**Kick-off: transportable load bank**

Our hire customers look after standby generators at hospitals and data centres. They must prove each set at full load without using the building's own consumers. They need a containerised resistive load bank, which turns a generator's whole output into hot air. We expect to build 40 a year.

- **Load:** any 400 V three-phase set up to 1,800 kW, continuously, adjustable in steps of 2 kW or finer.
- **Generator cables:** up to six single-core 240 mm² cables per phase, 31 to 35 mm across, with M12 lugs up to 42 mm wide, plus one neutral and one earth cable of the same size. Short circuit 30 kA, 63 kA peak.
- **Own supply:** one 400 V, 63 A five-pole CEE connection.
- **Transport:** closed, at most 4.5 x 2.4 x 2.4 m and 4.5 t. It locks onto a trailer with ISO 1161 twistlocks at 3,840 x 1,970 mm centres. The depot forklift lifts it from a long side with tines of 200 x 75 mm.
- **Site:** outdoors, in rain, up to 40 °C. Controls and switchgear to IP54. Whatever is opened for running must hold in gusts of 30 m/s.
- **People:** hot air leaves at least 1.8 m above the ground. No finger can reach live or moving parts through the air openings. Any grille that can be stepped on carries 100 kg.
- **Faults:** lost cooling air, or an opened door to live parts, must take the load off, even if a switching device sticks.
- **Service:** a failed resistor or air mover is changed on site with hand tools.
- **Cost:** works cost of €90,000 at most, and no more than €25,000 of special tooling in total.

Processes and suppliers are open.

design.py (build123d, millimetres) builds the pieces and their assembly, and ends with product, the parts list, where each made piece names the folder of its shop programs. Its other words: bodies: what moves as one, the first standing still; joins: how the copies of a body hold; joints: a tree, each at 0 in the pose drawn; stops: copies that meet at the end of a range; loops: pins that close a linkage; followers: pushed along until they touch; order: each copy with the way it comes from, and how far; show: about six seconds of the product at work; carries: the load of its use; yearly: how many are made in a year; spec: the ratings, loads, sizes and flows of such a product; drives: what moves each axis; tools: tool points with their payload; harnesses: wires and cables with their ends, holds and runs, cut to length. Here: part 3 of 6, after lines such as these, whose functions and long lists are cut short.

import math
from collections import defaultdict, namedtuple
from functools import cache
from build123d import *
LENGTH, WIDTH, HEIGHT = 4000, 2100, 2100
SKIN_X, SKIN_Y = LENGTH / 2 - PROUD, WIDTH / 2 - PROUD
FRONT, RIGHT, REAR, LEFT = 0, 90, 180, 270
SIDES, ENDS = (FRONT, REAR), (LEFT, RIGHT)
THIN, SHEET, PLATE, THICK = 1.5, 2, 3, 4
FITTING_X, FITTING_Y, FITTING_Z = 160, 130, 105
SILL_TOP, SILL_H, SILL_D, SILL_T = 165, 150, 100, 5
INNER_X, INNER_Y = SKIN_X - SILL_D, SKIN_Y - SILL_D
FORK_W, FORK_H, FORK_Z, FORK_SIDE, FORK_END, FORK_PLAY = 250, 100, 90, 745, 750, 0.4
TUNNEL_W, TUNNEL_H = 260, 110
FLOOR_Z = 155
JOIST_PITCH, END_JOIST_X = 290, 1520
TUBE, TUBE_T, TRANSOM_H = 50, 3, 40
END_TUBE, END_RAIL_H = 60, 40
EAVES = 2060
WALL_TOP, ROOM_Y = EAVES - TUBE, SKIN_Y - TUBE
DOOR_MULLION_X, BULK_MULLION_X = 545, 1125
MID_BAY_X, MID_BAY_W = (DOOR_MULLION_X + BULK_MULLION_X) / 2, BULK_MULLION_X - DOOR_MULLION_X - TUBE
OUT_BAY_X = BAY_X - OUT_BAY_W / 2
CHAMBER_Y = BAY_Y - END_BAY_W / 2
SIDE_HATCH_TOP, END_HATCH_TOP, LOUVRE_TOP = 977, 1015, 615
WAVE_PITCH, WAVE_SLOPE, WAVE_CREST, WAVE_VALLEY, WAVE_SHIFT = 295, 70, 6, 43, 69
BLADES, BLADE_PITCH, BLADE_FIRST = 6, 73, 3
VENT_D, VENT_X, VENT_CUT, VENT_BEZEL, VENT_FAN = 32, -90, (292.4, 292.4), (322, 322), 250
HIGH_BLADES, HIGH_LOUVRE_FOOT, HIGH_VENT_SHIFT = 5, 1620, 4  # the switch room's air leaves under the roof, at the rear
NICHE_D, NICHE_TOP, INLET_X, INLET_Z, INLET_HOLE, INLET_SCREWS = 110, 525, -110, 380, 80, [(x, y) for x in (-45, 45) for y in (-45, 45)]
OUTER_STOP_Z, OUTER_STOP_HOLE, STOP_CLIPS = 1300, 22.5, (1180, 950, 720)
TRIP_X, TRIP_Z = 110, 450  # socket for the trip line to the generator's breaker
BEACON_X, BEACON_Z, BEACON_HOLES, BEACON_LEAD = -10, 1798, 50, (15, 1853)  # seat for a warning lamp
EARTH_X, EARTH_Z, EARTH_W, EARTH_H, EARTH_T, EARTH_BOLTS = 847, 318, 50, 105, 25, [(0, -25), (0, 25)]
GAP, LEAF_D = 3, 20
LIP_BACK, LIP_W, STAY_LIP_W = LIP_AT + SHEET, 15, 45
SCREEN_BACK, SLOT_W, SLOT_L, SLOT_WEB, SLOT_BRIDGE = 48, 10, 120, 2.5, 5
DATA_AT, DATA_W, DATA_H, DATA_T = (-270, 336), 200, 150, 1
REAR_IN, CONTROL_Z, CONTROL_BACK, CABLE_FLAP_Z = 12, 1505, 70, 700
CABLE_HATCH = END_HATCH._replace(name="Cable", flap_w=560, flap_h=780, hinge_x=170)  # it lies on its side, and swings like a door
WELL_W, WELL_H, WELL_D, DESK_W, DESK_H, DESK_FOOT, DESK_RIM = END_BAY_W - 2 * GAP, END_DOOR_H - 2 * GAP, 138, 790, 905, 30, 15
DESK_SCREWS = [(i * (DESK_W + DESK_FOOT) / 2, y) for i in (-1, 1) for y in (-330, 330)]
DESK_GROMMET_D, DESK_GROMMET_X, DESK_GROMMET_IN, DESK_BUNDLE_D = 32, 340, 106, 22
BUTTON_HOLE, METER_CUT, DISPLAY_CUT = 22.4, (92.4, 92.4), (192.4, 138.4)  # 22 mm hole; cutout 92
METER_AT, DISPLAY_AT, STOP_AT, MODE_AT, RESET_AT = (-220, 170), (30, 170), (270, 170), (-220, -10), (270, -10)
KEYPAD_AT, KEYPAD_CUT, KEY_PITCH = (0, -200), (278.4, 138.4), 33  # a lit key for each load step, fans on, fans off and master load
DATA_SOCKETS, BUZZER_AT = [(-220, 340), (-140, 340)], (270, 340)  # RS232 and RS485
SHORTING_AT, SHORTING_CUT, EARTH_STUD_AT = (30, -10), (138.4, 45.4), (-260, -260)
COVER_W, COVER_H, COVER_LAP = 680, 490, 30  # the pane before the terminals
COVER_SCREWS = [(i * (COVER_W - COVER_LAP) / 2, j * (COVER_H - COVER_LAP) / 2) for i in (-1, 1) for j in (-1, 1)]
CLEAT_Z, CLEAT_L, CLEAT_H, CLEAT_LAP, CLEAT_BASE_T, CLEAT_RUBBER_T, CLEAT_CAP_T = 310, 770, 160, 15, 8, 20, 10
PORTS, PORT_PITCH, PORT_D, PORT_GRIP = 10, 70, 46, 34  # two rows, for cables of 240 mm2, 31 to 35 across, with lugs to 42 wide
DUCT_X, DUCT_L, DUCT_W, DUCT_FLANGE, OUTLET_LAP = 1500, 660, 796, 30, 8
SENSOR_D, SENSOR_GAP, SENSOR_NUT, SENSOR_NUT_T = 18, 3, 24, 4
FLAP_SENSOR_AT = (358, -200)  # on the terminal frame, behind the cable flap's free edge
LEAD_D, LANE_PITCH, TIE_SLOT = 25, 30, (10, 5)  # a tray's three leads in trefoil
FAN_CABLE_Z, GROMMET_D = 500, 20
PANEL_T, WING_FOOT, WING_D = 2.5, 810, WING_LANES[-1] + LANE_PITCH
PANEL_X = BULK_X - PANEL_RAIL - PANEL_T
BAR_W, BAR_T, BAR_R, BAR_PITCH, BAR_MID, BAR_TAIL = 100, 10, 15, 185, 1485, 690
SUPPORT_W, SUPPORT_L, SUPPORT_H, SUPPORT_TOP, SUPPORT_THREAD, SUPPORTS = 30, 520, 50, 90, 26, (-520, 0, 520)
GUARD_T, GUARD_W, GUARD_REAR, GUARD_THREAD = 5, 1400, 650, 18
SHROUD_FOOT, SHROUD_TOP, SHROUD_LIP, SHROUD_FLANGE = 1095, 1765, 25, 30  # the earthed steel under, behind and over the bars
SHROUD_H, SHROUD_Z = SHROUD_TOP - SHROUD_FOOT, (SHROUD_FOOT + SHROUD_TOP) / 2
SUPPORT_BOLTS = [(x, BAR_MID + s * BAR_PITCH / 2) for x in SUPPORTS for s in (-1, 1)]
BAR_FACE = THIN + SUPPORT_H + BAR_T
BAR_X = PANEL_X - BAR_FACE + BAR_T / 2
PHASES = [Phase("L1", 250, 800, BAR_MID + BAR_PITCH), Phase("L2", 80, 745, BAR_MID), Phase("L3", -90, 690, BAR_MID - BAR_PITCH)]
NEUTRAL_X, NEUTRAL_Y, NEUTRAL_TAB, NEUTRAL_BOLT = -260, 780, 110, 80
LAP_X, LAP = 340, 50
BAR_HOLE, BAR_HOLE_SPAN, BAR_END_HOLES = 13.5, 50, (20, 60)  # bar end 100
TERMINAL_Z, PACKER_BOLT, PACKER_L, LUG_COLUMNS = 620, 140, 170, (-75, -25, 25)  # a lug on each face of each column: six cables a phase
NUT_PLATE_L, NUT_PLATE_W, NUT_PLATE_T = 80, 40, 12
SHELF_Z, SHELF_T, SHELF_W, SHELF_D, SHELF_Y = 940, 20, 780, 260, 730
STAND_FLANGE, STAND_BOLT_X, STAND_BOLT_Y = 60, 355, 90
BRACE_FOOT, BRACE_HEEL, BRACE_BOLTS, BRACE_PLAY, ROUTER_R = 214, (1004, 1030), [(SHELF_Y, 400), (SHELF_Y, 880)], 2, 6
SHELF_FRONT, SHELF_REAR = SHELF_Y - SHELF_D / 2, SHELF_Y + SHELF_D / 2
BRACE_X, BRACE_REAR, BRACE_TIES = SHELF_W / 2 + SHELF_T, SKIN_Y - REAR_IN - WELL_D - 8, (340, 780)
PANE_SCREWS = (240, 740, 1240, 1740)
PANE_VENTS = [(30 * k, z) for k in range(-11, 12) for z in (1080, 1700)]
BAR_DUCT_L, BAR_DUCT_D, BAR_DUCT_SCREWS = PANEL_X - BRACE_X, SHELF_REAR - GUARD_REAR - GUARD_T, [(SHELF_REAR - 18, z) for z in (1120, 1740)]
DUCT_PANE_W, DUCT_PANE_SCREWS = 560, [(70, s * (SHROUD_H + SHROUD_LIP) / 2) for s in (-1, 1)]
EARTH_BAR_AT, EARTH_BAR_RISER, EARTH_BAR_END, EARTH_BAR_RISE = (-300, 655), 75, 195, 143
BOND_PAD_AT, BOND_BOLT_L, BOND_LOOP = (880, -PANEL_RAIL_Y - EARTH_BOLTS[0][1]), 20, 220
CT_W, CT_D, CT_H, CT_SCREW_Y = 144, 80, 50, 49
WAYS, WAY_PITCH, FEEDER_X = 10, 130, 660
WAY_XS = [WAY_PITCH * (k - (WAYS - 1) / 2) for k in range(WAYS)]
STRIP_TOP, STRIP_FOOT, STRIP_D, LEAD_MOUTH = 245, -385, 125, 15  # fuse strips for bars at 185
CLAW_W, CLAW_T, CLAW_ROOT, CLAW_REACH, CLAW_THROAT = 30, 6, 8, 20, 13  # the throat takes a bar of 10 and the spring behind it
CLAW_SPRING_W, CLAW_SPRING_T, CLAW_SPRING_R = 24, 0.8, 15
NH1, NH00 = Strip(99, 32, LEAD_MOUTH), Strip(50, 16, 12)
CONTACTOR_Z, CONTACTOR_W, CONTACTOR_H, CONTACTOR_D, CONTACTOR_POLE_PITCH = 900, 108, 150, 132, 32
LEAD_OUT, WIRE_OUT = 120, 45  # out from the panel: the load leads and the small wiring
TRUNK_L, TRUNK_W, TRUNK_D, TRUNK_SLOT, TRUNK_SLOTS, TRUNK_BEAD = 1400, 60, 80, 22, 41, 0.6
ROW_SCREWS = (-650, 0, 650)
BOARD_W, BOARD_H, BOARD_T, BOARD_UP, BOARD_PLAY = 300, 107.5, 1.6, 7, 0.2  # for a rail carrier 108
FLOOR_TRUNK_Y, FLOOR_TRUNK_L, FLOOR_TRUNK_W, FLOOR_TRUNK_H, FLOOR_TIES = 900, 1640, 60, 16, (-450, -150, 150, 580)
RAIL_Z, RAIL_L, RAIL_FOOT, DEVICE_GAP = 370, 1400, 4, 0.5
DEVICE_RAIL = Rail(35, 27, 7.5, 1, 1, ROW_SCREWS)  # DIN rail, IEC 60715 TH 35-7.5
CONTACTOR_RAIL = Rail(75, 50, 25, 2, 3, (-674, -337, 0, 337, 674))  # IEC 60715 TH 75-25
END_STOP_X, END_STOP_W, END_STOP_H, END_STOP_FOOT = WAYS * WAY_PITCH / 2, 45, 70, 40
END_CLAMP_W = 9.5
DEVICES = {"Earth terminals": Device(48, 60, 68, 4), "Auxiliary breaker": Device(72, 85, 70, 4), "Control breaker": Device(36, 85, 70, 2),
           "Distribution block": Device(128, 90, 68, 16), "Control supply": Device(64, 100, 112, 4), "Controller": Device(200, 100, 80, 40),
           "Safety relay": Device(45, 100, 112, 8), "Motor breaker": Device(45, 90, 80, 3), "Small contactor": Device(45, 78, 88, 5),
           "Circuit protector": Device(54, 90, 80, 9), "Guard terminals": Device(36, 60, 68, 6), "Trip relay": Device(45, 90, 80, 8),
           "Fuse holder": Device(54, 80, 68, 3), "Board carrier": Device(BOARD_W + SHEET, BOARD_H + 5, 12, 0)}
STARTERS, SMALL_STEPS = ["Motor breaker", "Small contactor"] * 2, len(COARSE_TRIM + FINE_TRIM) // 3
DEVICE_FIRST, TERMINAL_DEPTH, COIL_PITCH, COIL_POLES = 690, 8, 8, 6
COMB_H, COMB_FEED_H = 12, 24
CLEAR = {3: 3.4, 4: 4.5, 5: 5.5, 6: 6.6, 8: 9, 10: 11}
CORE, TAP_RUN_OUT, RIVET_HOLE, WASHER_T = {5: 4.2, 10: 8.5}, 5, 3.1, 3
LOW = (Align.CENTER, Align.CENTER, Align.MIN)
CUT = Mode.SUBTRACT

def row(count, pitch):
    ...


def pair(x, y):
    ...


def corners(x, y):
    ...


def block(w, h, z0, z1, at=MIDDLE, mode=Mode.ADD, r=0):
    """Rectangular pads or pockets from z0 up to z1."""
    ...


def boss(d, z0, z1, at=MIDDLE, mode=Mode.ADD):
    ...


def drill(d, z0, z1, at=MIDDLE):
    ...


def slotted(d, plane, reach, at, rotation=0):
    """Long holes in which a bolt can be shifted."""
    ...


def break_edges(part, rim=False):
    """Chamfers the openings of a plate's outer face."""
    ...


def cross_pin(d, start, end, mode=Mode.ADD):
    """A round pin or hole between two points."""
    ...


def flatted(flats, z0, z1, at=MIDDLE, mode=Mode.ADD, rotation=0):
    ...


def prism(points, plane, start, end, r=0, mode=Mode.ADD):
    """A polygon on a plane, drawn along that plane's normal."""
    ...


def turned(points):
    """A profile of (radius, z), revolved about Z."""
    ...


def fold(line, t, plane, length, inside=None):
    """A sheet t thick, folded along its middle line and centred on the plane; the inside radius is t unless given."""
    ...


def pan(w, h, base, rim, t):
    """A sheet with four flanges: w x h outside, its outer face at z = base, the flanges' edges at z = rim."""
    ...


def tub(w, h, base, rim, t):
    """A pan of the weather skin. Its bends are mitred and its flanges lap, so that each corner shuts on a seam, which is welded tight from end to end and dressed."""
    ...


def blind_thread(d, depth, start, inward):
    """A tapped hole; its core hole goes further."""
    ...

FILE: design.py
def make_bar_support():
    """A comb: the bars lie in its gaps, and the guard on its teeth."""
    with BuildPart() as p:
        with BuildSketch(Plane.YZ):
            Rectangle(SUPPORT_L, SUPPORT_TOP, align=(Align.CENTER, Align.MIN))
            with Locations(*[(y, SUPPORT_H) for y in row(3, BAR_PITCH)]):
                RectangleRounded(BAR_W + 2 * ROUTER_R, SUPPORT_TOP, ROUTER_R, align=(Align.CENTER, Align.MIN), mode=CUT)
        extrude(amount=SUPPORT_W / 2, both=True)
        for y in row(3, BAR_PITCH):
            blind_thread(10, SUPPORT_THREAD, (0, y, SUPPORT_H), (0, 0, -1))
        for y in row(2, BAR_PITCH):
            blind_thread(10, SUPPORT_THREAD, (0, y, 0), (0, 0, 1))
            blind_thread(5, GUARD_THREAD, (0, y, SUPPORT_TOP), (0, 0, -1))
    return p.part


def make_bar_trough():
    """Clamped under the bar supports, it shuts the side bars in from above, from below and at their tails. Turned round, it serves the other panel."""
    v, m, tail = (SHROUD_H - THIN) / 2, THIN / 2, (GUARD_W + 3 * THIN) / 2
    with BuildPart() as p:
        fold([(-v, SUPPORT_TOP), (-v, m), (v, m), (v, SUPPORT_TOP)], THIN, Plane.YZ, GUARD_W)
        fold([(0, m), (tail, m), (tail, SUPPORT_TOP)], THIN, Plane.XZ, SHROUD_H - 4 * THIN)
        drill(CLEAR[10], 0, THIN, [(x + GUARD_REAR - GUARD_W / 2, s * (z - SHROUD_Z)) for x, z in SUPPORT_BOLTS for s in (-1, 1)])
    return p.part


def make_bar_guard():
    """Clear pane that closes the trough; the fuse strips stand out through its slots, the last two through one. y is the height above the ground."""
    top = BAR_MID + STRIP_TOP + ROUTER_R
    slots = [(x - NH1.w / 2, x + NH1.w / 2) for x in WAY_XS[:-1]] + [(WAY_XS[-1] - NH1.w / 2, FEEDER_X + NH00.w / 2)]
    with BuildPart() as p:
        block(GUARD_W, SHROUD_H + 2 * SHROUD_LIP, 0, GUARD_T, [(GUARD_W / 2 - GUARD_REAR, SHROUD_Z)], r=5)
        for left, right in slots:
            block(right - left + 2, top, 0, GUARD_T, [((left + right) / 2, top / 2)], CUT, r=ROUTER_R)
        drill(CLEAR[5], 0, GUARD_T, SUPPORT_BOLTS)
    return p.part


def make_bar_duct():
    """Round the side bars, from the brace at -X to the gear panel; its back is z = 0, and its lips carry the pane."""
    u, v, m, lip = (BAR_DUCT_L - PANEL_T) / 2, (SHROUD_H - PANEL_T) / 2, PANEL_T / 2, SHROUD_H / 2 + SHROUD_LIP
    with BuildPart() as p:
        fold([(-lip, BAR_DUCT_D - m), (-v, BAR_DUCT_D - m), (-v, m), (v, m), (v, BAR_DUCT_D - m), (lip, BAR_DUCT_D - m)], PANEL_T, Plane.YZ, BAR_DUCT_L - 4 * PANEL_T)
        fold([(-u, SHROUD_FLANGE), (-u, m), (u, m), (u, SHROUD_FLANGE)], PANEL_T, Plane.XZ, SHROUD_H - 4 * PANEL_T)
        for y, z in BAR_DUCT_SCREWS:
            cross_pin(CLEAR[5], (-BAR_DUCT_L, z - SHROUD_Z, SHELF_REAR - y), (BAR_DUCT_L, z - SHROUD_Z, SHELF_REAR - y), CUT)
        drill(5, BAR_DUCT_D - PANEL_T, BAR_DUCT_D, [(x - BAR_DUCT_L / 2, y) for x, y in DUCT_PANE_SCREWS])
    return p.part


def make_duct_pane():
    """It begins at the brace, at x = 0; its tongue lies behind the edge of the bar guard, which keeps that end on the duct."""
    tongue, edge = SHROUD_H / 2 - GUARD_T, SHROUD_H / 2 + SHROUD_LIP
    half = [(SHEET, edge), (DUCT_PANE_W, edge), (DUCT_PANE_W, tongue), (DUCT_PANE_W + SHROUD_LIP, tongue)]
    with BuildPart() as p:
        prism([*((x, -y) for x, y in half), *half[::-1]], Plane.XY, 0, GUARD_T, r=ROUTER_R)
        drill(CLEAR[5], 0, GUARD_T, DUCT_PANE_SCREWS)
    return p.part


def make_bar_roof():
    """Lies on both braces, over the feed bars; the rear guard's top screws pass its lip. y is the height above the ground."""
    m = SHEET / 2
    with BuildPart() as p:
        fold([(SHROUD_TOP + m, SHELF_FRONT - BRACE_REAR), (SHROUD_TOP + m, GUARD_T + m), (PANE_SCREWS[-1] - 15, GUARD_T + m)], SHEET, Plane.YZ, 2 * BRACE_X)
        drill(CLEAR[5], GUARD_T, GUARD_T + SHEET, pane_screws()[-2:])
    return p.part


def make_bar_brace():
    """Holds the three bars apart against a short circuit's forces, and walls the terminals off from the room; x and y are the machine's y and height."""
    heel_y, heel_z = BRACE_HEEL
    with BuildPart() as p:
        prism([(SHELF_FRONT, BRACE_FOOT), (heel_y, BRACE_FOOT), BRACE_HEEL, (BRACE_REAR, heel_z), (BRACE_REAR, SHROUD_TOP), (SHELF_FRONT, SHROUD_TOP)], Plane.XY, 0, SHELF_T, r=ROUTER_R)
        block(SHELF_D, BAR_W + BRACE_PLAY, 0, SHELF_T, [(phase.y - BAR_T / 2 - ROUTER_R + SHELF_D / 2, phase.z) for phase in PHASES], CUT, r=ROUTER_R)
        drill(CLEAR[8], 0, SHELF_T, BRACE_BOLTS)
        drill(5, 0, SHELF_T, BAR_DUCT_SCREWS)
        drill(CLEAR[8], 0, SHELF_T, [(FLOOR_TRUNK_Y + y, z) for y in row(2, LANE_PITCH) for z in BRACE_TIES])  # cable ties
        for z in PANE_SCREWS:
            blind_thread(5, GUARD_THREAD, (SHELF_FRONT, z, SHELF_T / 2), (1, 0, 0))
    return p.part


def pane_screws():
    return [at for z in PANE_SCREWS for at in pair(BRACE_X - SHELF_T / 2, z)]


def make_rear_guard():
    """From brace to brace and from the floor to the bar roof; finger-safe holes air the feed bars."""
    with BuildPart() as p:
        block(2 * BRACE_X, SHROUD_TOP - FLOOR_Z - 2 * GAP, 0, GUARD_T, [(0, (SHROUD_TOP + FLOOR_Z) / 2)], r=5)
        drill(CLEAR[5], 0, GUARD_T, pane_screws())
        drill(10, 0, GUARD_T, PANE_VENTS)
    return p.part


def make_terminal_frame():
    """Behind the cable flap, with a window for the spanner."""
    back = -SCREEN_BACK - PLATE
    with BuildPart() as p:
        pan(CABLE_HATCH.flap_h - GAP, CABLE_HATCH.flap_w - GAP, back, -LIP_BACK, PLATE)
        block(COVER_W - 2 * COVER_LAP, COVER_H - 2 * COVER_LAP, back, -SCREEN_BACK, mode=CUT, r=10)
        drill(5, back, -SCREEN_BACK, COVER_SCREWS)
        drill(SENSOR_D, back, -SCREEN_BACK, [FLAP_SENSOR_AT])
    return p.part


def make_terminal_cover():
    """The flap is shut in use; should it be opened, this clear pane keeps hands from the live bars."""
    with BuildPart() as p:
        block(COVER_W, COVER_H, 0, GUARD_T, r=10)
        drill(CLEAR[6], 0, GUARD_T, COVER_SCREWS)
    return p.part


def ports():
    return [(x, y) for x in row(PORTS, PORT_PITCH) for y in row(2, PORT_PITCH)]


def cleat_bolts():
    """One amid each four ports."""
    return [(x, 0) for x in row(PORTS // 2, 2 * PORT_PITCH)]

def cleat_plate(t, port, bolt_hole):
    with BuildPart() as p:
        block(CLEAT_L, CLEAT_H, -t, 0, r=10)
        drill(port, -t, 0, ports())
        drill(bolt_hole, -t, 0, cleat_bolts())
    return p.part


def make_cleat_base():
    """A non-magnetic gland plate, welded tight behind the rear panel. The cables are pushed through with their lugs on."""
    with BuildPart() as p:
        add(cleat_plate(CLEAT_BASE_T, PORT_D, CLEAR[10]))
        break_edges(p)
    return p.part


def make_cleat_rubber():
    """40 Shore A. Squeezed by 2 to 3 between base and cap, it closes on each cable, plug and bolt, and so grips and seals them."""
    return cleat_plate(CLEAT_RUBBER_T, PORT_GRIP, 10)


def make_cleat_cap():
    """The bolts draw it up from outside; they are only slackened for a job, and never leave its threads."""
    return cleat_plate(CLEAT_CAP_T, PORT_D, 10)


def make_port_plug():
    """Shuts a port that has no cable."""
    with BuildPart() as p:
        turned([(0, -CLEAT_RUBBER_T - 4), (PORT_GRIP / 2 - 2, -CLEAT_RUBBER_T - 4), (PORT_GRIP / 2 + 0.25, -CLEAT_RUBBER_T), (PORT_GRIP / 2 + 0.25, 0), (PORT_D / 2 - 2, 0), (PORT_D / 2 - 2, 3), (0, 3)])
        block(4, 26, 3, 16)
    return p.part


def side_bar(phase):
    """Along the bulkhead at +X, then round to its lap at the rear; turned over, it serves the other bulkhead."""
    with BuildPart() as p:
        fold([(BAR_X, -BAR_TAIL), (BAR_X, phase.y), (LAP_X - LAP / 2, phase.y)], BAR_T, Plane.XY, BAR_W, BAR_R)
        slotted(CLEAR[10], Plane.YZ.offset(BAR_X), BAR_T, [(y, 0) for y in SUPPORTS])
        slotted(BAR_HOLE, Plane.XZ.offset(-phase.y), BAR_T, [(LAP_X, z) for z in row(2, BAR_HOLE_SPAN)])
    return p.part


def terminal_holes(x=0, rows=(*BAR_END_HOLES, PACKER_BOLT)):
    """Bar end 100, and a further pair of holes for the bolts that clamp the packer."""
    return [(x + u, TERMINAL_Z + v) for u in row(2, BAR_HOLE_SPAN) for v in rows]


def feed_bar(phase, side):
    """Rises from the terminal through the transformer, and turns toward one side bar; x and y are the machine's x and height."""
    near, far, end, half = phase.x + side * BAR_W / 2, phase.x - side * BAR_W / 2, side * (LAP_X + LAP / 2), BAR_W / 2
    with BuildPart() as p:
        prism([(far, TERMINAL_Z), (near, TERMINAL_Z), (near, phase.z - half), (end, phase.z - half), (end, phase.z + half), (far, phase.z + half)], Plane.XY, -BAR_T / 2, BAR_T / 2, r=5)
        drill(BAR_HOLE, -BAR_T, BAR_T, terminal_holes(phase.x))
        drill(BAR_HOLE, -BAR_T, BAR_T, [(side * LAP_X, phase.z + v) for v in row(2, BAR_HOLE_SPAN)])
    return p.part


def make_side_bar_l1():
    return side_bar(PHASES[0])


def make_side_bar_l2():
    return side_bar(PHASES[1])


def make_side_bar_l3():
    return side_bar(PHASES[2])


def make_left_feed_bar_l1():
    return feed_bar(PHASES[0], -1)


def make_left_feed_bar_l2():
    return feed_bar(PHASES[1], -1)


def make_left_feed_bar_l3():
    return feed_bar(PHASES[2], -1)


def make_right_feed_bar_l1():
    return feed_bar(PHASES[0], 1)


def make_right_feed_bar_l2():
    return feed_bar(PHASES[1], 1)


def make_right_feed_bar_l3():
    return feed_bar(PHASES[2], 1)


def make_terminal_packer():
    """Between a phase's two feed bars; it stands out at one side, with a third column of holes for lugs."""
    with BuildPart() as p:
        block(len(LUG_COLUMNS) * BAR_HOLE_SPAN, PACKER_L, -BAR_T / 2, BAR_T / 2, [(LUG_COLUMNS[1], TERMINAL_Z + PACKER_L / 2)], r=5)
        drill(BAR_HOLE, -BAR_T, BAR_T, [*terminal_holes(), *((LUG_COLUMNS[0], TERMINAL_Z + v) for v in BAR_END_HOLES)])
    return p.part


def make_nut_plate():
    """Takes both bolts of a joint, so that no spanner is needed behind the bars."""
    with BuildPart() as p:
        block(NUT_PLATE_L, NUT_PLATE_W, -NUT_PLATE_T, 0)
        drill(12, -NUT_PLATE_T, 0, pair(BAR_HOLE_SPAN / 2, 0))
    return p.part


def make_neutral_bar():
    top = SHELF_Z + SHELF_T + BAR_T / 2
    with BuildPart() as p:
        fold([(TERMINAL_Z, 0), (top, 0), (top, NEUTRAL_TAB)], BAR_T, Plane.YZ, BAR_W, BAR_R)
        drill(BAR_HOLE, -BAR_T, BAR_T, terminal_holes(rows=BAR_END_HOLES))
        for x in row(2, BAR_HOLE_SPAN):
            cross_pin(BAR_HOLE, (x, top - BAR_T, NEUTRAL_BOLT), (x, top + BAR_T, NEUTRAL_BOLT), CUT)
    return p.part


def make_bar_shelf():
    """Braces the feed bars against a short circuit's forces, and carries the transformers."""
    with BuildPart() as p:
        block(SHELF_W, SHELF_D, 0, SHELF_T, r=8)
        block(BAR_W + 2 * ROUTER_R, 3 * BAR_T + 1, 0, SHELF_T, [(phase.x, phase.y - SHELF_Y) for phase in PHASES], CUT, r=ROUTER_R)
        block(BAR_W + 2 * ROUTER_R, 3 * BAR_T + 1, 0, SHELF_T, [(NEUTRAL_X, NEUTRAL_Y - SHELF_Y - BAR_T / 2)], CUT, r=ROUTER_R)
        drill(BAR_HOLE, 0, SHELF_T, [(NEUTRAL_X + x, NEUTRAL_Y - NEUTRAL_BOLT - SHELF_Y) for x in row(2, BAR_HOLE_SPAN)])
        drill(5, 0, SHELF_T, [(phase.x, phase.y - SHELF_Y + s * CT_SCREW_Y) for phase in PHASES for s in (-1, 1)])
        drill(CLEAR[8], 0, SHELF_T, corners(STAND_BOLT_X, STAND_BOLT_Y))
    return p.part


def make_shelf_stand():
    x, high = (SHELF_W - THICK) / 2, SHELF_Z - FLOOR_Z
    tip = SHELF_W / 2 - STAND_FLANGE
    with BuildPart() as p:
        fold([(tip, THICK / 2), (x, THICK / 2), (x, high - THICK / 2), (tip, high - THICK / 2)], THICK, Plane.XZ, SHELF_D)
        drill(CLEAR[8], 0, THICK, [(STAND_BOLT_X, s * STAND_BOLT_Y) for s in (-1, 1)])
        drill(8, high - THICK, high, [(STAND_BOLT_X, s * STAND_BOLT_Y) for s in (-1, 1)])
        for y, z in BRACE_BOLTS:
            cross_pin(8, (x - THICK, y - SHELF_Y, z - FLOOR_Z), (x + THICK, y - SHELF_Y, z - FLOOR_Z), CUT)
    return p.part


def make_earth_bar():
    """Its foot is bolted on a bare pad of the shell; its arm takes the generator's protective conductors on a bar end 50."""
    m = BAR_T / 2
    with BuildPart() as p:
        fold([(-EARTH_H / 2, m), (EARTH_BAR_RISER, m), (EARTH_BAR_RISER, m + EARTH_BAR_RISE), (EARTH_BAR_END, m + EARTH_BAR_RISE)], BAR_T, Plane.YZ, EARTH_W, BAR_R)
        drill(CLEAR[10], 0, BAR_T, EARTH_BOLTS)
        drill(BAR_HOLE, EARTH_BAR_RISE, EARTH_BAR_RISE + BAR_T, [(0, EARTH_BAR_END - v) for v in BAR_END_HOLES])
        cross_pin(8, (0, EARTH_BAR_RISER - m, EARTH_BAR_RISE / 2), (0, EARTH_BAR_RISER + m, EARTH_BAR_RISE / 2), CUT)
    return p.part


def make_supply_inlet():
    """Panel inlet with a CEE 63 5 plug, key and earth pin at the bottom; its terminals lie under a cap behind the panel."""
    with BuildPart() as p:
        block(110, 110, 0, THICK, r=8)
        boss(INLET_HOLE - 2, -50, 40)
        with Locations(Plane((0, 0, 40), x_dir=(0, -1, 0), z_dir=(0, 0, 1))):
            Cylinder(69.5 / 2, 67, align=LOW)
            with Locations((69.5 / 2, 0)):
                Box(6, 6, 67, align=LOW)
            Cylinder(61.5 / 2, 67, align=LOW, mode=CUT)
            with PolarLocations(36.5 / 2, 5):
                Cylinder(4, 66, align=LOW)
            with Locations((36.5 / 2, 0)):
                Cylinder(5, 66, align=LOW)
        drill(CLEAR[5], 0, THICK, INLET_SCREWS)
    return p.part


def make_current_transformer():
    with BuildPart() as p:
        block(CT_W, CT_D, 0, CT_H, r=14)
        block(30, 2 * CT_SCREW_Y + 16, 0, THICK, r=3)
        block(BAR_W + 2, 3 * BAR_T + 2, 0, CT_H, mode=CUT)  # CT window
        drill(CLEAR[5], 0, THICK, [(0, s * CT_SCREW_Y) for s in (-1, 1)])
    return p.part


def terminal_mouths(size, z, at):
    block(size, 2 * TERMINAL_DEPTH, z - size / 2, z + size / 2, at, CUT)


def fuse_strip(size):
    """Three links behind a pull cover; three claws hook over the bars, and a catch snaps under the lowest.

    A bowed leaf spring in each claw leads the bar in, and presses it on the contact whatever its thickness; it is drawn as the bar bends it.
    """
    bar_tops = [y + BAR_W / 2 for y in row(3, BAR_PITCH)]
    with BuildPart() as p:
        block(size.w, STRIP_TOP - STRIP_FOOT, 0, 70, [(0, (STRIP_TOP + STRIP_FOOT) / 2)])
        block(size.w - 4, 150, 70, STRIP_D - 15, [(0, y) for y in row(3, 160)])
        block(size.w - 14, 30, STRIP_D - 15, STRIP_D + 15, [(0, 205)])
        block(CLAW_W, CLAW_ROOT, -CLAW_THROAT, 0, [(0, y + CLAW_ROOT / 2) for y in bar_tops])
        block(CLAW_W, CLAW_ROOT + CLAW_REACH, -CLAW_THROAT - CLAW_T, -CLAW_THROAT, [(0, y + (CLAW_ROOT - CLAW_REACH) / 2) for y in bar_tops])
        with BuildSketch(Plane.YZ):
            with Locations(*[(y - CLAW_REACH / 2, -BAR_T - CLAW_SPRING_R) for y in bar_tops]):
                Circle(CLAW_SPRING_R)
                Circle(CLAW_SPRING_R - CLAW_SPRING_T, mode=CUT)
            Rectangle(2 * STRIP_TOP, 2 * CLAW_THROAT, mode=Mode.INTERSECT)
        extrude(amount=CLAW_SPRING_W / 2, both=True)
        catch = -BAR_PITCH - BAR_W / 2
        prism([(catch, 0), (catch, -0.8), (catch - 12, 0)], Plane.YZ, -15, 15)
        block(size.w, 60, 2, 4, [(0, catch)], CUT)
        out = LEAD_OUT - BAR_FACE
        block(size.w, 90, 0, out + 24, [(0, STRIP_FOOT + 45)])
        terminal_mouths(size.mouth, out, [(x, STRIP_FOOT) for x in row(3, size.pole_pitch)])
    return p.part


def trunk_slots():
    return row(TRUNK_SLOTS, WAY_PITCH / 4)


def make_wiring_duct():
    """Its floor comes with long holes, which take up the scatter of the screws' places and let the PVC grow."""
    with BuildPart() as p:
        block(TRUNK_L, TRUNK_W, 0, TRUNK_D)
        block(TRUNK_L, TRUNK_W + 2 * TRUNK_BEAD, TRUNK_D - SHEET, TRUNK_D)
        block(TRUNK_L, TRUNK_W - 2 * SHEET, THICK, TRUNK_D, mode=CUT)
        block(TRUNK_SLOT, TRUNK_W, 12, TRUNK_D, [(x, 0) for x in trunk_slots()], CUT)
        slotted(CLEAR[5], Plane.XY, THICK, [(x, 0) for x in ROW_SCREWS])  # only the slots in use
        drill(GROMMET_D + 10, 0, THICK, pair(CHAMBER_Y, 0))
    return p.part


def make_duct_lid():
    """Its lips ride over the beads of the duct's fingers."""
    lip, bead, side, under = TRUNK_W / 2, TRUNK_W / 2 + TRUNK_BEAD, TRUNK_W / 2 + SHEET, TRUNK_D - SHEET
    half = [(bead, TRUNK_D), (bead, under), (lip, under), (lip + 1, under - 3), (side, under - 3), (side, TRUNK_D + THIN)]
    with BuildPart() as p:
        prism([*half, *((-y, z) for y, z in half[::-1])], Plane.YZ, -TRUNK_L / 2, TRUNK_L / 2)
    return p.part


def din_rail(rail):
    with BuildPart() as p:
        block(RAIL_L, rail.trough, 0, rail.h)
        block(RAIL_L, rail.w, rail.h - rail.t, rail.h)
        block(RAIL_L, rail.trough - 2 * rail.t, rail.t, rail.h, mode=CUT)
        with BuildSketch():
            with Locations(*[(x, 0) for x in rail.screws]):  # only the slots in use
                SlotOverall(15, 5.3)
        extrude(amount=rail.t, mode=CUT)
    return p.part


def make_contactor_rail():
    return din_rail(CONTACTOR_RAIL)


def make_device_rail():
    return din_rail(DEVICE_RAIL)


def rail_case(rail, w, h, top):
    """A case on a DIN foot whose floor is z = 0: a hook above and a sprung catch below, each with a lead-in."""
    back, slot, lip = -rail.t - RAIL_FOOT, -1.2 * rail.t, rail.w / 2
    block(w, h, back, top)
    block(w, rail.w + 0.3, slot, 0, mode=CUT)
    prism([(-lip - 1, back), (lip + 1, back), (lip - rail.hook, back + 3), (lip - rail.hook, 0), (1 - lip, 0), (1 - lip, back + 3)], Plane.YZ, -w, w, mode=CUT)


def rail_device(name):
    """Case, nose and a row of terminals at each end."""
    w, h, d, poles = DEVICES[name]
    mouth = 0.65 * w / poles
    with BuildPart() as p:
        rail_case(DEVICE_RAIL, w, h, d - 18)
        block(w, 45, d - 18, d)
        terminal_mouths(mouth, WIRE_OUT - DEVICE_RAIL.h, [(x, y) for x in row(poles, w / poles) for y in row(2, h)])
        if poles <= 5:
            drill(0.7 * mouth, d - 22, d - 18, [(x, y) for x in row(poles, w / poles) for y in row(2, h - mouth)])  # terminal screws
        if "breaker" in name or "Fuse" in name:
            block(w - 8, 8, d, d + 9, [(0, 8)])  # handle
    return p.part


def make_load_contactor():
    """Three poles under a vented arc chamber. An auxiliary contact block at each side fills the way, so that the row stands shoulder to shoulder."""
    poles, shoulder = row(3, CONTACTOR_POLE_PITCH), CONTACTOR_D - 18
    with BuildPart() as p:
        rail_case(CONTACTOR_RAIL, CONTACTOR_W, CONTACTOR_H, shoulder)
        block(WAY_PITCH - DEVICE_GAP, 76, 10, 95)
        block(CONTACTOR_W, 90, shoulder, CONTACTOR_D)
        block(20, 4, shoulder + 4, CONTACTOR_D - 4, [(x, y) for x in poles for y in row(2, 90)], CUT)  # arc vents
        block(24, 12, CONTACTOR_D - 3, CONTACTOR_D, mode=CUT)  # position flag
        terminal_mouths(LEAD_MOUTH, LEAD_OUT - CONTACTOR_RAIL.h, [(x, y) for x in poles for y in row(2, CONTACTOR_H)])
        flatted(8, shoulder - 5, shoulder, [(x, y) for x in poles for y in row(2, CONTACTOR_H - LEAD_MOUTH)], CUT)  # terminal screws
        terminal_mouths(6, WIRE_OUT - CONTACTOR_RAIL.h, [(x, -CONTACTOR_H / 2) for x in row(COIL_POLES, COIL_PITCH)])  # control input, break contact and coil
    return p.part


def make_end_stop():
    """Its foot lies in the contactor rail's trough, under the last screw; its face at x = 0 holds the row."""
    m = PLATE / 2
    with BuildPart() as p:
        fold([(END_STOP_FOOT, m), (m, m), (m, END_STOP_H)], PLATE, Plane.XZ, END_STOP_W)
        drill(CLEAR[5], 0, PLATE, [(CONTACTOR_RAIL.screws[-1] - END_STOP_X, 0)])
    return p.part


def make_end_clamp():
    """It slides on from the device rail's end, and its screw draws its jaws tight on the lips."""
    with BuildPart() as p:
        rail_case(DEVICE_RAIL, END_CLAMP_W, 50, 20)
        block(END_CLAMP_W, 24, 20, 30)
        drill(6, 24, 30)
    return p.part


def make_comb_bar():
    """Feeds the row of fuse holders from one terminal; its pins stand in their upper terminals, whose mouths are at y = 0."""
    holder, z = DEVICES["Fuse holder"], WIRE_OUT - DEVICE_RAIL.h
    pitch = holder.w + DEVICE_GAP
    mouth = 0.65 * holder.w / holder.poles
    with BuildPart() as p:
        block(SMALL_STEPS * pitch, COMB_H, z - 10, z + 10, [(0, COMB_H / 2)])
        block(holder.w, COMB_FEED_H, z - 12, z + 12, [(0, COMB_FEED_H / 2)])
        block(5, TERMINAL_DEPTH, z - mouth / 2, z + mouth / 2, [(x + u, -TERMINAL_DEPTH / 2) for x in row(SMALL_STEPS, pitch) for u in row(holder.poles, holder.w / holder.poles)])
    return p.part


# ---------------------------------------------------------------- Controls
def make_control_well():
    """Behind the control door; it parts the controls from the feed bars."""
    with BuildPart() as p:
        tub(WELL_W, WELL_H, -WELL_D, -LIP_BACK, PANEL_T)
        drill(5, -WELL_D, PANEL_T - WELL_D, DESK_SCREWS)
        cross_pin(DESK_GROMMET_D, (DESK_GROMMET_X, -WELL_H, -DESK_GROMMET_IN), (DESK_GROMMET_X, 0, -DESK_GROMMET_IN), CUT)
    return p.part


def make_desk_grommet():
    r, bore = DESK_GROMMET_D / 2, DESK_BUNDLE_D / 2
    with BuildPart() as p:
        turned([(bore, -7), (r - 1, -7), (r + 0.8, -PANEL_T), (r, -PANEL_T), (r, 0), (r + 3, 0), (r + 3, 3), (bore, 6)])
    return p.part


def make_control_panel():
    """It stands in the well on two legs, and comes out to the front on its wiring."""
    u, v, m, foot = (DESK_W - SHEET) / 2, (DESK_H - SHEET) / 2, -SHEET / 2, CONTROL_BACK + PANEL_T + SHEET / 2 - WELL_D
    with BuildPart() as p:
        fold([(-u - DESK_FOOT, foot), (-u, foot), (-u, m), (u, m), (u, foot), (u + DESK_FOOT, foot)], SHEET, Plane.XZ, DESK_H - 4 * SHEET)
        fold([(-v, -DESK_RIM), (-v, m), (v, m), (v, -DESK_RIM)], SHEET, Plane.YZ, DESK_W - 4 * SHEET)
        drill(CLEAR[6], foot + m, foot - m, DESK_SCREWS)
        drill(BUTTON_HOLE, -SHEET, 0, [STOP_AT, MODE_AT, BUZZER_AT, RESET_AT, *DATA_SOCKETS])
        drill(6, -SHEET, 0, [EARTH_STUD_AT])
        for cut, at in ((KEYPAD_CUT, KEYPAD_AT), (METER_CUT, METER_AT), (DISPLAY_CUT, DISPLAY_AT), (SHORTING_CUT, SHORTING_AT)):
            block(*cut, -SHEET, 0, [at], CUT)
    return p.part


def operator_barrel():  # 22 mm device
    turned([(0, -48), (11, -48), (11, 0), (15, 0), (14, 9), (0, 9)])


def make_push_button():
    with BuildPart() as p:
        operator_barrel()
        boss(22, 9, 13)
    return p.part


def make_mode_selector():
    with BuildPart() as p:
        operator_barrel()
        block(8, 26, 9, 26, r=3)
    return p.part


def make_stop_button():
    with BuildPart() as p:
        operator_barrel()
        turned([(0, 9), (10, 9), (10, 22), (20, 24), (20, 32), (12, 37), (0, 38)])
    return p.part


def make_buzzer():
    with BuildPart() as p:
        operator_barrel()
        drill(5, 5, 9)
    return p.part


def make_data_socket():
    with BuildPart() as p:
        operator_barrel()
        block(12, 9, -6, 9, mode=CUT)
    return p.part


def make_relay_board():
    with BuildPart() as p:
        block(BOARD_W, BOARD_H, 0, BOARD_T)
    return p.part


def make_board_carrier():
    """The board slides into its grooves from -X as far as the end plate; the rail's end clamp shuts it in."""
    w, h, d, _ = DEVICES["Board carrier"]
    with BuildPart() as p:
        rail_case(DEVICE_RAIL, w, h, d)
        block(BOARD_W, BOARD_H - 3, SHEET, d, [(-SHEET / 2, 0)], CUT)
        block(BOARD_W, BOARD_H + 2 * BOARD_PLAY, BOARD_UP, BOARD_UP + BOARD_T + BOARD_PLAY, [(-SHEET / 2, 0)], CUT)
    return p.part


def snap_in_case(cut, bezel, depth, proud):
    """A case behind its bezel, with a sprung barb at top and bottom."""
    block(cut[0] - 0.4, cut[1] - 0.4, -depth, 0)
    block(*bezel, 0, proud)
    for s in (-1, 1):
        edge = cut[1] / 2
        prism([(s * (edge - 1), -SHEET), (s * (edge + 0.6), -SHEET), (s * (edge - 1), -10)], Plane.YZ, -5, 5)
        block(cut[0], 1.5, -14, -1, [(0, s * (edge - 2.2))], CUT)


def instrument(cut, bezel, depth):
    with BuildPart() as p:
        snap_in_case(cut, bezel, depth, 8)
        block(bezel[0] - 24, bezel[1] - 30, 7, 8, mode=CUT)
    return p.part


def make_power_meter():  # meter 96
    return instrument(METER_CUT, (96, 96), 60)


def make_touch_display():
    return instrument(DISPLAY_CUT, (204, 150), 36)


def make_shorting_block():
    """Its three slides short the transformers before the meter is parted from them; a bridge earths their S2 ends."""
    with BuildPart() as p:
        snap_in_case(SHORTING_CUT, (148, 54), 40, 6)
        block(12, 24, 6, 14, [(x, 0) for x in row(3, 40)])
    return p.part


def make_trip_socket():
    with BuildPart() as p:
        operator_barrel()
        drill(16, -6, 9)
    return p.part


def make_earth_stud():
    """Self-clinching; its head lies flush in the sheet."""
    with BuildPart() as p:
        boss(6, 0, 16)
    return p.part


def make_step_keypad():
    with BuildPart() as p:
        snap_in_case(KEYPAD_CUT, (296, 156), 36, 6)
        block(24, 24, 6, 8, [(x, y) for x in row(8, KEY_PITCH) for y in row(3, KEY_PITCH)])
    return p.part


# ---------------------------------------------------------------- Fasteners
def round_head_screw(d, length, head_d, head_h):
    with BuildPart() as p:
        turned([(0, -length), (d / 2, -length), (d / 2, 0), (head_d / 2, 0), (head_d / 2, 0.3 * head_h), (0.4 * head_d, 0.7 * head_h), (0.24 * head_d, head_h), (0, head_h)])
        with BuildSketch(Plane.XY.offset(head_h)):
            RegularPolygon(0.31 * d, 6, major_radius=False)
        extrude(amount=-0.6 * head_h, mode=CUT)
    return p.part


def hex_bolt(d, length, flats, head_h):
    with BuildPart() as p:
        boss(d, -length, 0)
        flatted(flats, 0, head_h)
    return p.part


def hex_nut(d, flats, high):
    with BuildPart() as p:
        flatted(flats, 0, high)
        drill(d, 0, high)
    return p.part


def washer_bolt(d, length):
    """With a captive conical washer, whose underside is z = 0."""
    flats, head_h = {8: (13, 5.3), 10: (16, 6.4), 12: (18, 7.5)}[d]
    with BuildPart() as p:
        turned([(0, 0), (1.25 * d, 0), (1.25 * d, WASHER_T / 2), (flats / 2, WASHER_T), (0, WASHER_T)])
        flatted(flats, WASHER_T / 2, WASHER_T + head_h)
        boss(d, WASHER_T - length, 0)
    return p.part


def make_plate_rivet():
    grip = PLATE + DATA_T
    with BuildPart() as p:
        turned([(0, -grip - 1.8), (1.8, -grip - 1.2), (2.6, -grip), (1.5, -grip), (1.5, 0), (2.6, 0), (1.8, 1.2), (0, 1.8)])
    return p.part


# ---------------------------------------------------------------- Places, joins, joints and the order of assembly
PLACES, BODIES = defaultdict(list), {"shell": []}
JOINS, JOINTS, STOPS, LOOPS, FOLLOWERS, DRIVES = [], [], [], [], [], []
HEATERS, GEAR_ON, BY_CHAMBER = {}, defaultdict(list), {}  # the copies in each tray, on each gear panel and at each chamber
OPEN = defaultdict(dict)  # by kind of joint: each joint's value when open
STAGES = {stage: [] for stage in ("base", "frame", "walls", "ducts", "roof", "fans", "trays", "gear", "bars", "controls", "desk", "duct lids", "guards", "hatches", "doors", "seals")}
FRONTWARD = {LEFT: -1, RIGHT: 1}  # along a gear panel's X
ACROSS = Plane.YZ.location  # X and Y become the machine's y and height
UP, DOWN, DOORWARD, OUT_OF_DOOR = [0, 0, 1], [0, 0, -1], [0, -1, 0], [0, -WIDTH, 0]


def wall(side, along=0, z=0, depth=0):
    """A place on a side of the shell, depth behind its skin."""
    return Rot(0, 0, side) * Pos(along, depth - (SKIN_X if side in ENDS else SKIN_Y), z) * Rot(90, 0, 0)


def level(side, along, out, z):
    """A level place, so far out from the middle toward a side; its +Y points back to the middle."""
    return Rot(0, 0, side) * Pos(along, -out, z)


def duct_face(end, s):
    return wall(end, s * CHAMBER_Y, 0, SKIN_X - DUCT_X - DUCT_L / 2)


def panel_face(end):
    return wall(end, 0, 0, SKIN_X - PANEL_X) * Rot(0, 180, 0)


def spot(place, x=0, y=0, z=0):
    return [round(v, 4) for v in (place * Pos(x, y, z)).position]


def way(place, x=0, y=0, z=1):
    return [round(v, 6) for v in (place * Pos(x, y, z)).position - place.position]


def put(piece, place, body=None):
    PLACES[piece].append(place)
    copy = f"{piece}-{len(PLACES[piece])}"
    if body:
        BODIES.setdefault(body, []).append(copy)
    return copy


def place_of(copy):
    piece, _, number = copy.rpartition("-")
    return PLACES[piece][int(number) - 1]


def join(how, copy, *others):
    JOINS.extend([copy, other, how] for other in others)


def step(steps, copies, comes_from, travel):
    steps.append({"put": list(copies), "from": comes_from, "travel": travel})


def fit(steps, piece, place, comes_from, travel, body=None, **joins):
    """One copy, in a step of its own."""
    copy = put(piece, place, body)
    step(steps, [copy], comes_from, travel)
    for how, others in joins.items():
        join(how, copy, *others)
    return copy


def carry(steps, piece, place, *path):
    """One copy that goes round corners; the moves are listed from its place outward."""
    copy = put(piece, place)
    steps.append({"put": [copy], "path": list(path)})
    return copy


def fit_all(steps, piece, place, points, z=0, travel=40, body=None, indoors=False, **joins):
    """Copies on one face, which all go in square to it; indoors, they are carried through the door first."""
    copies = [put(piece, place * Pos(x, y, z), body) for x, y in points]
    if indoors:
        steps.append({"put": copies, "path": [way(place, z=travel), OUT_OF_DOOR]})
    else:
        step(steps, copies, way(place), travel)
    for how, other in joins.items():
        for copy in copies:
            join(how, copy, other)
    return copies


def bring(steps, name, group, **how):
    steps += [{"group": name, "steps": group}, {"put": ["@" + name], **how}]


def swing(kind, name, on, place, axis, limit, opens=None, **more):
    """A hand-worked hinge; the body that it moves has its name."""
    JOINTS.append({"name": name, "type": "hinge", "on": on, "moves": name, "at": spot(place), "axis": way(place, *axis), "range": [0, limit], "holds_by": "hand", **more})
    OPEN[kind][name] = opens or limit


def build_base():
    steps, sill_z, under_floor = STAGES["base"], SILL_TOP - SILL_H / 2, FLOOR_Z - THICK
    sills = {FRONT: fit(steps, "Side sill", wall(FRONT, 0, sill_z, SILL_D / 2), UP, 200)}
    tunnels = {end: fit(steps, "Cross tunnel", level(end, 0, FORK_SIDE, under_floor) * Rot(0, 0, 90), UP, 200) for end in ENDS}
    joists = [fit(steps, "Room joist", Pos(x, 0, under_floor), UP, 200) for x in row(3, JOIST_PITCH)]
    sills[REAR] = fit(steps, "Side sill", wall(REAR, 0, sill_z, SILL_D / 2), UP, 200)
    fittings = {}
    for side in SIDES:
        join("weld", sills[side], *tunnels.values(), *joists)
        for s, hand in ((-1, "right"), (1, "left")):
            place = level(side, s * (LENGTH - FITTING_X) / 2, (WIDTH - FITTING_Y) / 2, 0) * Rot(0, 0, 90 - 90 * s)
            fittings[side, s] = fittings[(side + 90 * s) % 360, -s] = fit(steps, f"Corner fitting {hand}", place, UP, 200, weld=[sills[side]])
    for end in ENDS:
        sills[end] = fit(steps, "End sill", wall(end, 0, sill_z, SILL_D / 2), UP, 200, weld=[fittings[end, -1], fittings[end, 1]])
        forks = [fit(steps, "End tunnel", level(end, s * FORK_END, (INNER_X + FORK_SIDE + TUNNEL_W / 2) / 2, under_floor), UP, 200, weld=[sills[end], tunnels[end]]) for s in (-1, 1)]
        fit(steps, "End joist", level(end, 0, END_JOIST_X, under_floor) * Rot(0, 0, 90), UP, 200, weld=forks)
        fit(steps, "Plenum floor", level(end, 0, (INNER_X + BULK_MULLION_X) / 2, under_floor), UP, 100, weld=[sills[end], sills[FRONT], sills[REAR]])
    for side in SIDES:
        fit_all(steps, "Fork sleeve", wall(side, 0, FORK_Z, SILL_D / 2), pair(FORK_SIDE, 0), travel=120, weld=sills[side])
    floor = fit(steps, "Room floor", Pos(0, 0, FLOOR_Z), UP, 100, weld=[sills[FRONT], sills[REAR]])
    fit(steps, "Floor trunk", Pos(0, FLOOR_TRUNK_Y, FLOOR_Z), UP, 100, weld=[floor])
    fit_all(STAGES["ducts"], "Earth pad", Pos(0, 0, FLOOR_Z), [EARTH_BAR_AT, *pair(*BOND_PAD_AT)], travel=100, weld=floor)
    return sills, fittings


def build_frame(sills, fittings):
    """Posts, mullions, transoms and top rails, MIG welded; each is known by its kind, its side and, left or right, -1 or 1."""
    steps, roof, frame = STAGES["frame"], STAGES["roof"], {("sill", side): copy for side, copy in sills.items()}
    for side in SIDES:
        for s in (-1, 1):
            place = level(side, s * SKIN_X, SKIN_Y, HEIGHT / 2) * (Rot(180, 0, 0) if s > 0 else Rot(0, 0, 180))
            post = frame["post", side, s] = frame["post", (side + 90 * s) % 360, -s] = fit(steps, "Corner post", place, UP, HEIGHT, weld=[fittings[side, s]])
            for kind, x in (("jamb", DOOR_MULLION_X), ("mullion", BULK_MULLION_X)):
                frame[kind, side, s] = fit(steps, "Side mullion", wall(side, s * x, (SILL_TOP + WALL_TOP) / 2, TUBE / 2), way(wall(side)), 100, weld=[sills[side]])
            place = wall(side, s * OUT_BAY_X, SIDE_HATCH_TOP + TRANSOM_H / 2, TUBE / 2)
            frame["transom", side, s] = fit(steps, "Side transom", place, way(place), 100, weld=[post, frame["mullion", side, s]])
        place = wall(side, -MID_BAY_X, LOUVRE_TOP + TRANSOM_H / 2 if side == FRONT else HIGH_LOUVRE_FOOT - TRANSOM_H / 2, TUBE / 2)
        frame["head", side] = fit(steps, "Louvre head", place, way(place), 100, weld=[frame["jamb", side, -1], frame["mullion", side, -1]])
        uprights = [frame[kind, side, s] for kind in ("jamb", "mullion") for s in (-1, 1)]
        frame["rail", side] = fit(steps, "Side top rail", wall(side, 0, EAVES - TUBE / 2, TUBE / 2), UP, 150, weld=uprights)
        for s, hand in ((-1, "left"), (1, "right")):
            place = level(side, s * (LENGTH - FITTING_X) / 2, (WIDTH - FITTING_Y) / 2, HEIGHT) * Rot(0, 0, 90 - 90 * s) * Rot(180, 0, 0)
            frame["top", (side + 90 * s) % 360, -s] = fit(roof, f"Corner fitting {hand}", place, UP, 150, weld=[frame["post", side, s], frame["rail", side]])
    for end in ENDS:
        out = way(wall(end))
        mullion = frame["mullion", end] = fit(steps, "End mullion", wall(end, 0, (SILL_TOP + EAVES - END_RAIL_H) / 2, END_TUBE / 2), out, 100, weld=[sills[end]])
        for s in (-1, 1):
            frame["transom", end, s] = fit(steps, "End transom", wall(end, s * CHAMBER_Y, END_HATCH_TOP + END_TUBE / 2, END_TUBE / 2), out, 100, weld=[mullion, frame["post", end, s]])
        frame["rail", end] = fit(roof, "End top rail", wall(end, 0, EAVES - END_RAIL_H / 2, END_TUBE / 2), UP, 150, weld=[mullion, frame["top", end, -1], frame["top", end, 1]])
    return frame


def build_louvre(side, hosts, foot, blades, box, along, z):
    """Blades from the top down, and behind them the box, whose middle is given; gives the box and the place of its filter."""
    steps, inward = STAGES["walls"], way(wall(side), z=-1)
    for k in range(blades)[::-1]:
        fit(steps, "Louvre blade", wall(side, -MID_BAY_X, foot + BLADE_FIRST + k * BLADE_PITCH), inward, 100, weld=hosts[:2])
    vent = wall(side, along, z, TUBE + VENT_D) * Rot(0, 180, 0)
    return fit(steps, box, vent, inward, 100, weld=hosts), vent * Pos(VENT_X, 0)

def build_front_bays(left, right, low, rail, head):
    """The louvre with the filter fan, and the earth terminal."""
    steps = STAGES["walls"]
    plain = fit(steps, "Room wall", wall(FRONT, MID_BAY_X, (SILL_TOP + WALL_TOP) / 2), DOORWARD, 100, weld=[rail, low, *right])
    short = fit(steps, "Front louvre wall", wall(FRONT, -MID_BAY_X, (LOUVRE_TOP + TRANSOM_H + WALL_TOP) / 2), DOORWARD, 100, weld=[rail, head, *left])
    box, vent = build_louvre(FRONT, [*left, head], SILL_TOP, BLADES, "Vent box", -MID_BAY_X, (SILL_TOP + LOUVRE_TOP + TRANSOM_H / 2) / 2)
    join("snap", carry(STAGES["controls"], "Filter fan", vent, way(vent, z=420), way(vent, -(MID_BAY_X + VENT_X), 50, 0), OUT_OF_DOOR), box)
    fit(STAGES["seals"], "Blind grommet", wall(FRONT, BEACON_LEAD[0] - MID_BAY_X, BEACON_LEAD[1], WAVE_VALLEY - SHEET / 2), DOORWARD, 60, snap=[short])
    place = wall(FRONT, EARTH_X, EARTH_Z, WAVE_VALLEY - SHEET / 2)
    fit(steps, "Earth pad", place, DOORWARD, 60, weld=[plain])
    fit(STAGES["gear"], "Earth plate", place * Pos(0, 0, EARTH_T), DOORWARD, 60)
    fit_all(STAGES["gear"], "Bolt M10x25", place, EARTH_BOLTS, EARTH_T + THICK, 60)


def build_rear_bays(left, right, low, rail, transom):
    """The high louvre, the auxiliary inlet, the trip socket and the outer stop button"""
    steps, gear, out = STAGES["walls"], STAGES["gear"], way(wall(REAR))
    fit(steps, "Rear louvre wall", wall(REAR, -MID_BAY_X, (SILL_TOP + HIGH_LOUVRE_FOOT - TRANSOM_H) / 2), out, 100, weld=[low, transom, *left])
    box, vent = build_louvre(REAR, [*left, transom, rail], HIGH_LOUVRE_FOOT, HIGH_BLADES, "High vent box", HIGH_VENT_SHIFT - MID_BAY_X, (HIGH_LOUVRE_FOOT - TRANSOM_H / 4 + WALL_TOP) / 2)
    join("snap", carry(gear, "Exit filter", vent, way(vent, z=420), way(vent, -(MID_BAY_X + VENT_X), -300, 0), OUT_OF_DOOR), box)
    niche = fit(steps, "Inlet niche", wall(REAR, MID_BAY_X, (SILL_TOP + NICHE_TOP) / 2), out, 150, weld=[low, *right])
    fit(steps, "Niche wall", wall(REAR, MID_BAY_X, (NICHE_TOP + WALL_TOP) / 2), out, 100, weld=[rail, niche, *right])
    inlet, stop = wall(REAR, MID_BAY_X, INLET_Z, NICHE_D), wall(REAR, MID_BAY_X, OUTER_STOP_Z, WAVE_VALLEY - SHEET / 2)
    fit(gear, "Supply inlet", inlet * Pos(INLET_X, 0), out, 200)
    fit_all(gear, "Gear screw", inlet * Pos(INLET_X, 0), INLET_SCREWS, THICK, 200)
    GEAR_ON[REAR, "outer stop"].append(fit(gear, "Stop button", stop, out, 120))
    fit(gear, "Barrel nut", stop, DOORWARD, 60)
    trip = wall(REAR, MID_BAY_X + TRIP_X, TRIP_Z, NICHE_D)
    fit(gear, "Trip socket", trip, out, 200)
    fit(gear, "Barrel nut", trip * Pos(0, 0, SHEET - PANEL_T), DOORWARD, 60)


def build_side(frame, side):
    rail = frame["rail", side]
    for s in (-1, 1):
        place = wall(side, s * OUT_BAY_X, (SIDE_HATCH_TOP + TRANSOM_H + WALL_TOP) / 2) * Rot(0, 0, 90 - 90 * s)
        fit(STAGES["walls"], "Chamber wall", place, way(place), 100, weld=[rail, *(frame[kind, side, s] for kind in ("post", "mullion", "transom"))])
    left, right = ([frame["mullion", side, s], frame["jamb", side, s]] for s in (-1, 1))
    (build_front_bays if side == FRONT else build_rear_bays)(left, right, frame["sill", side], rail, frame["head", side])
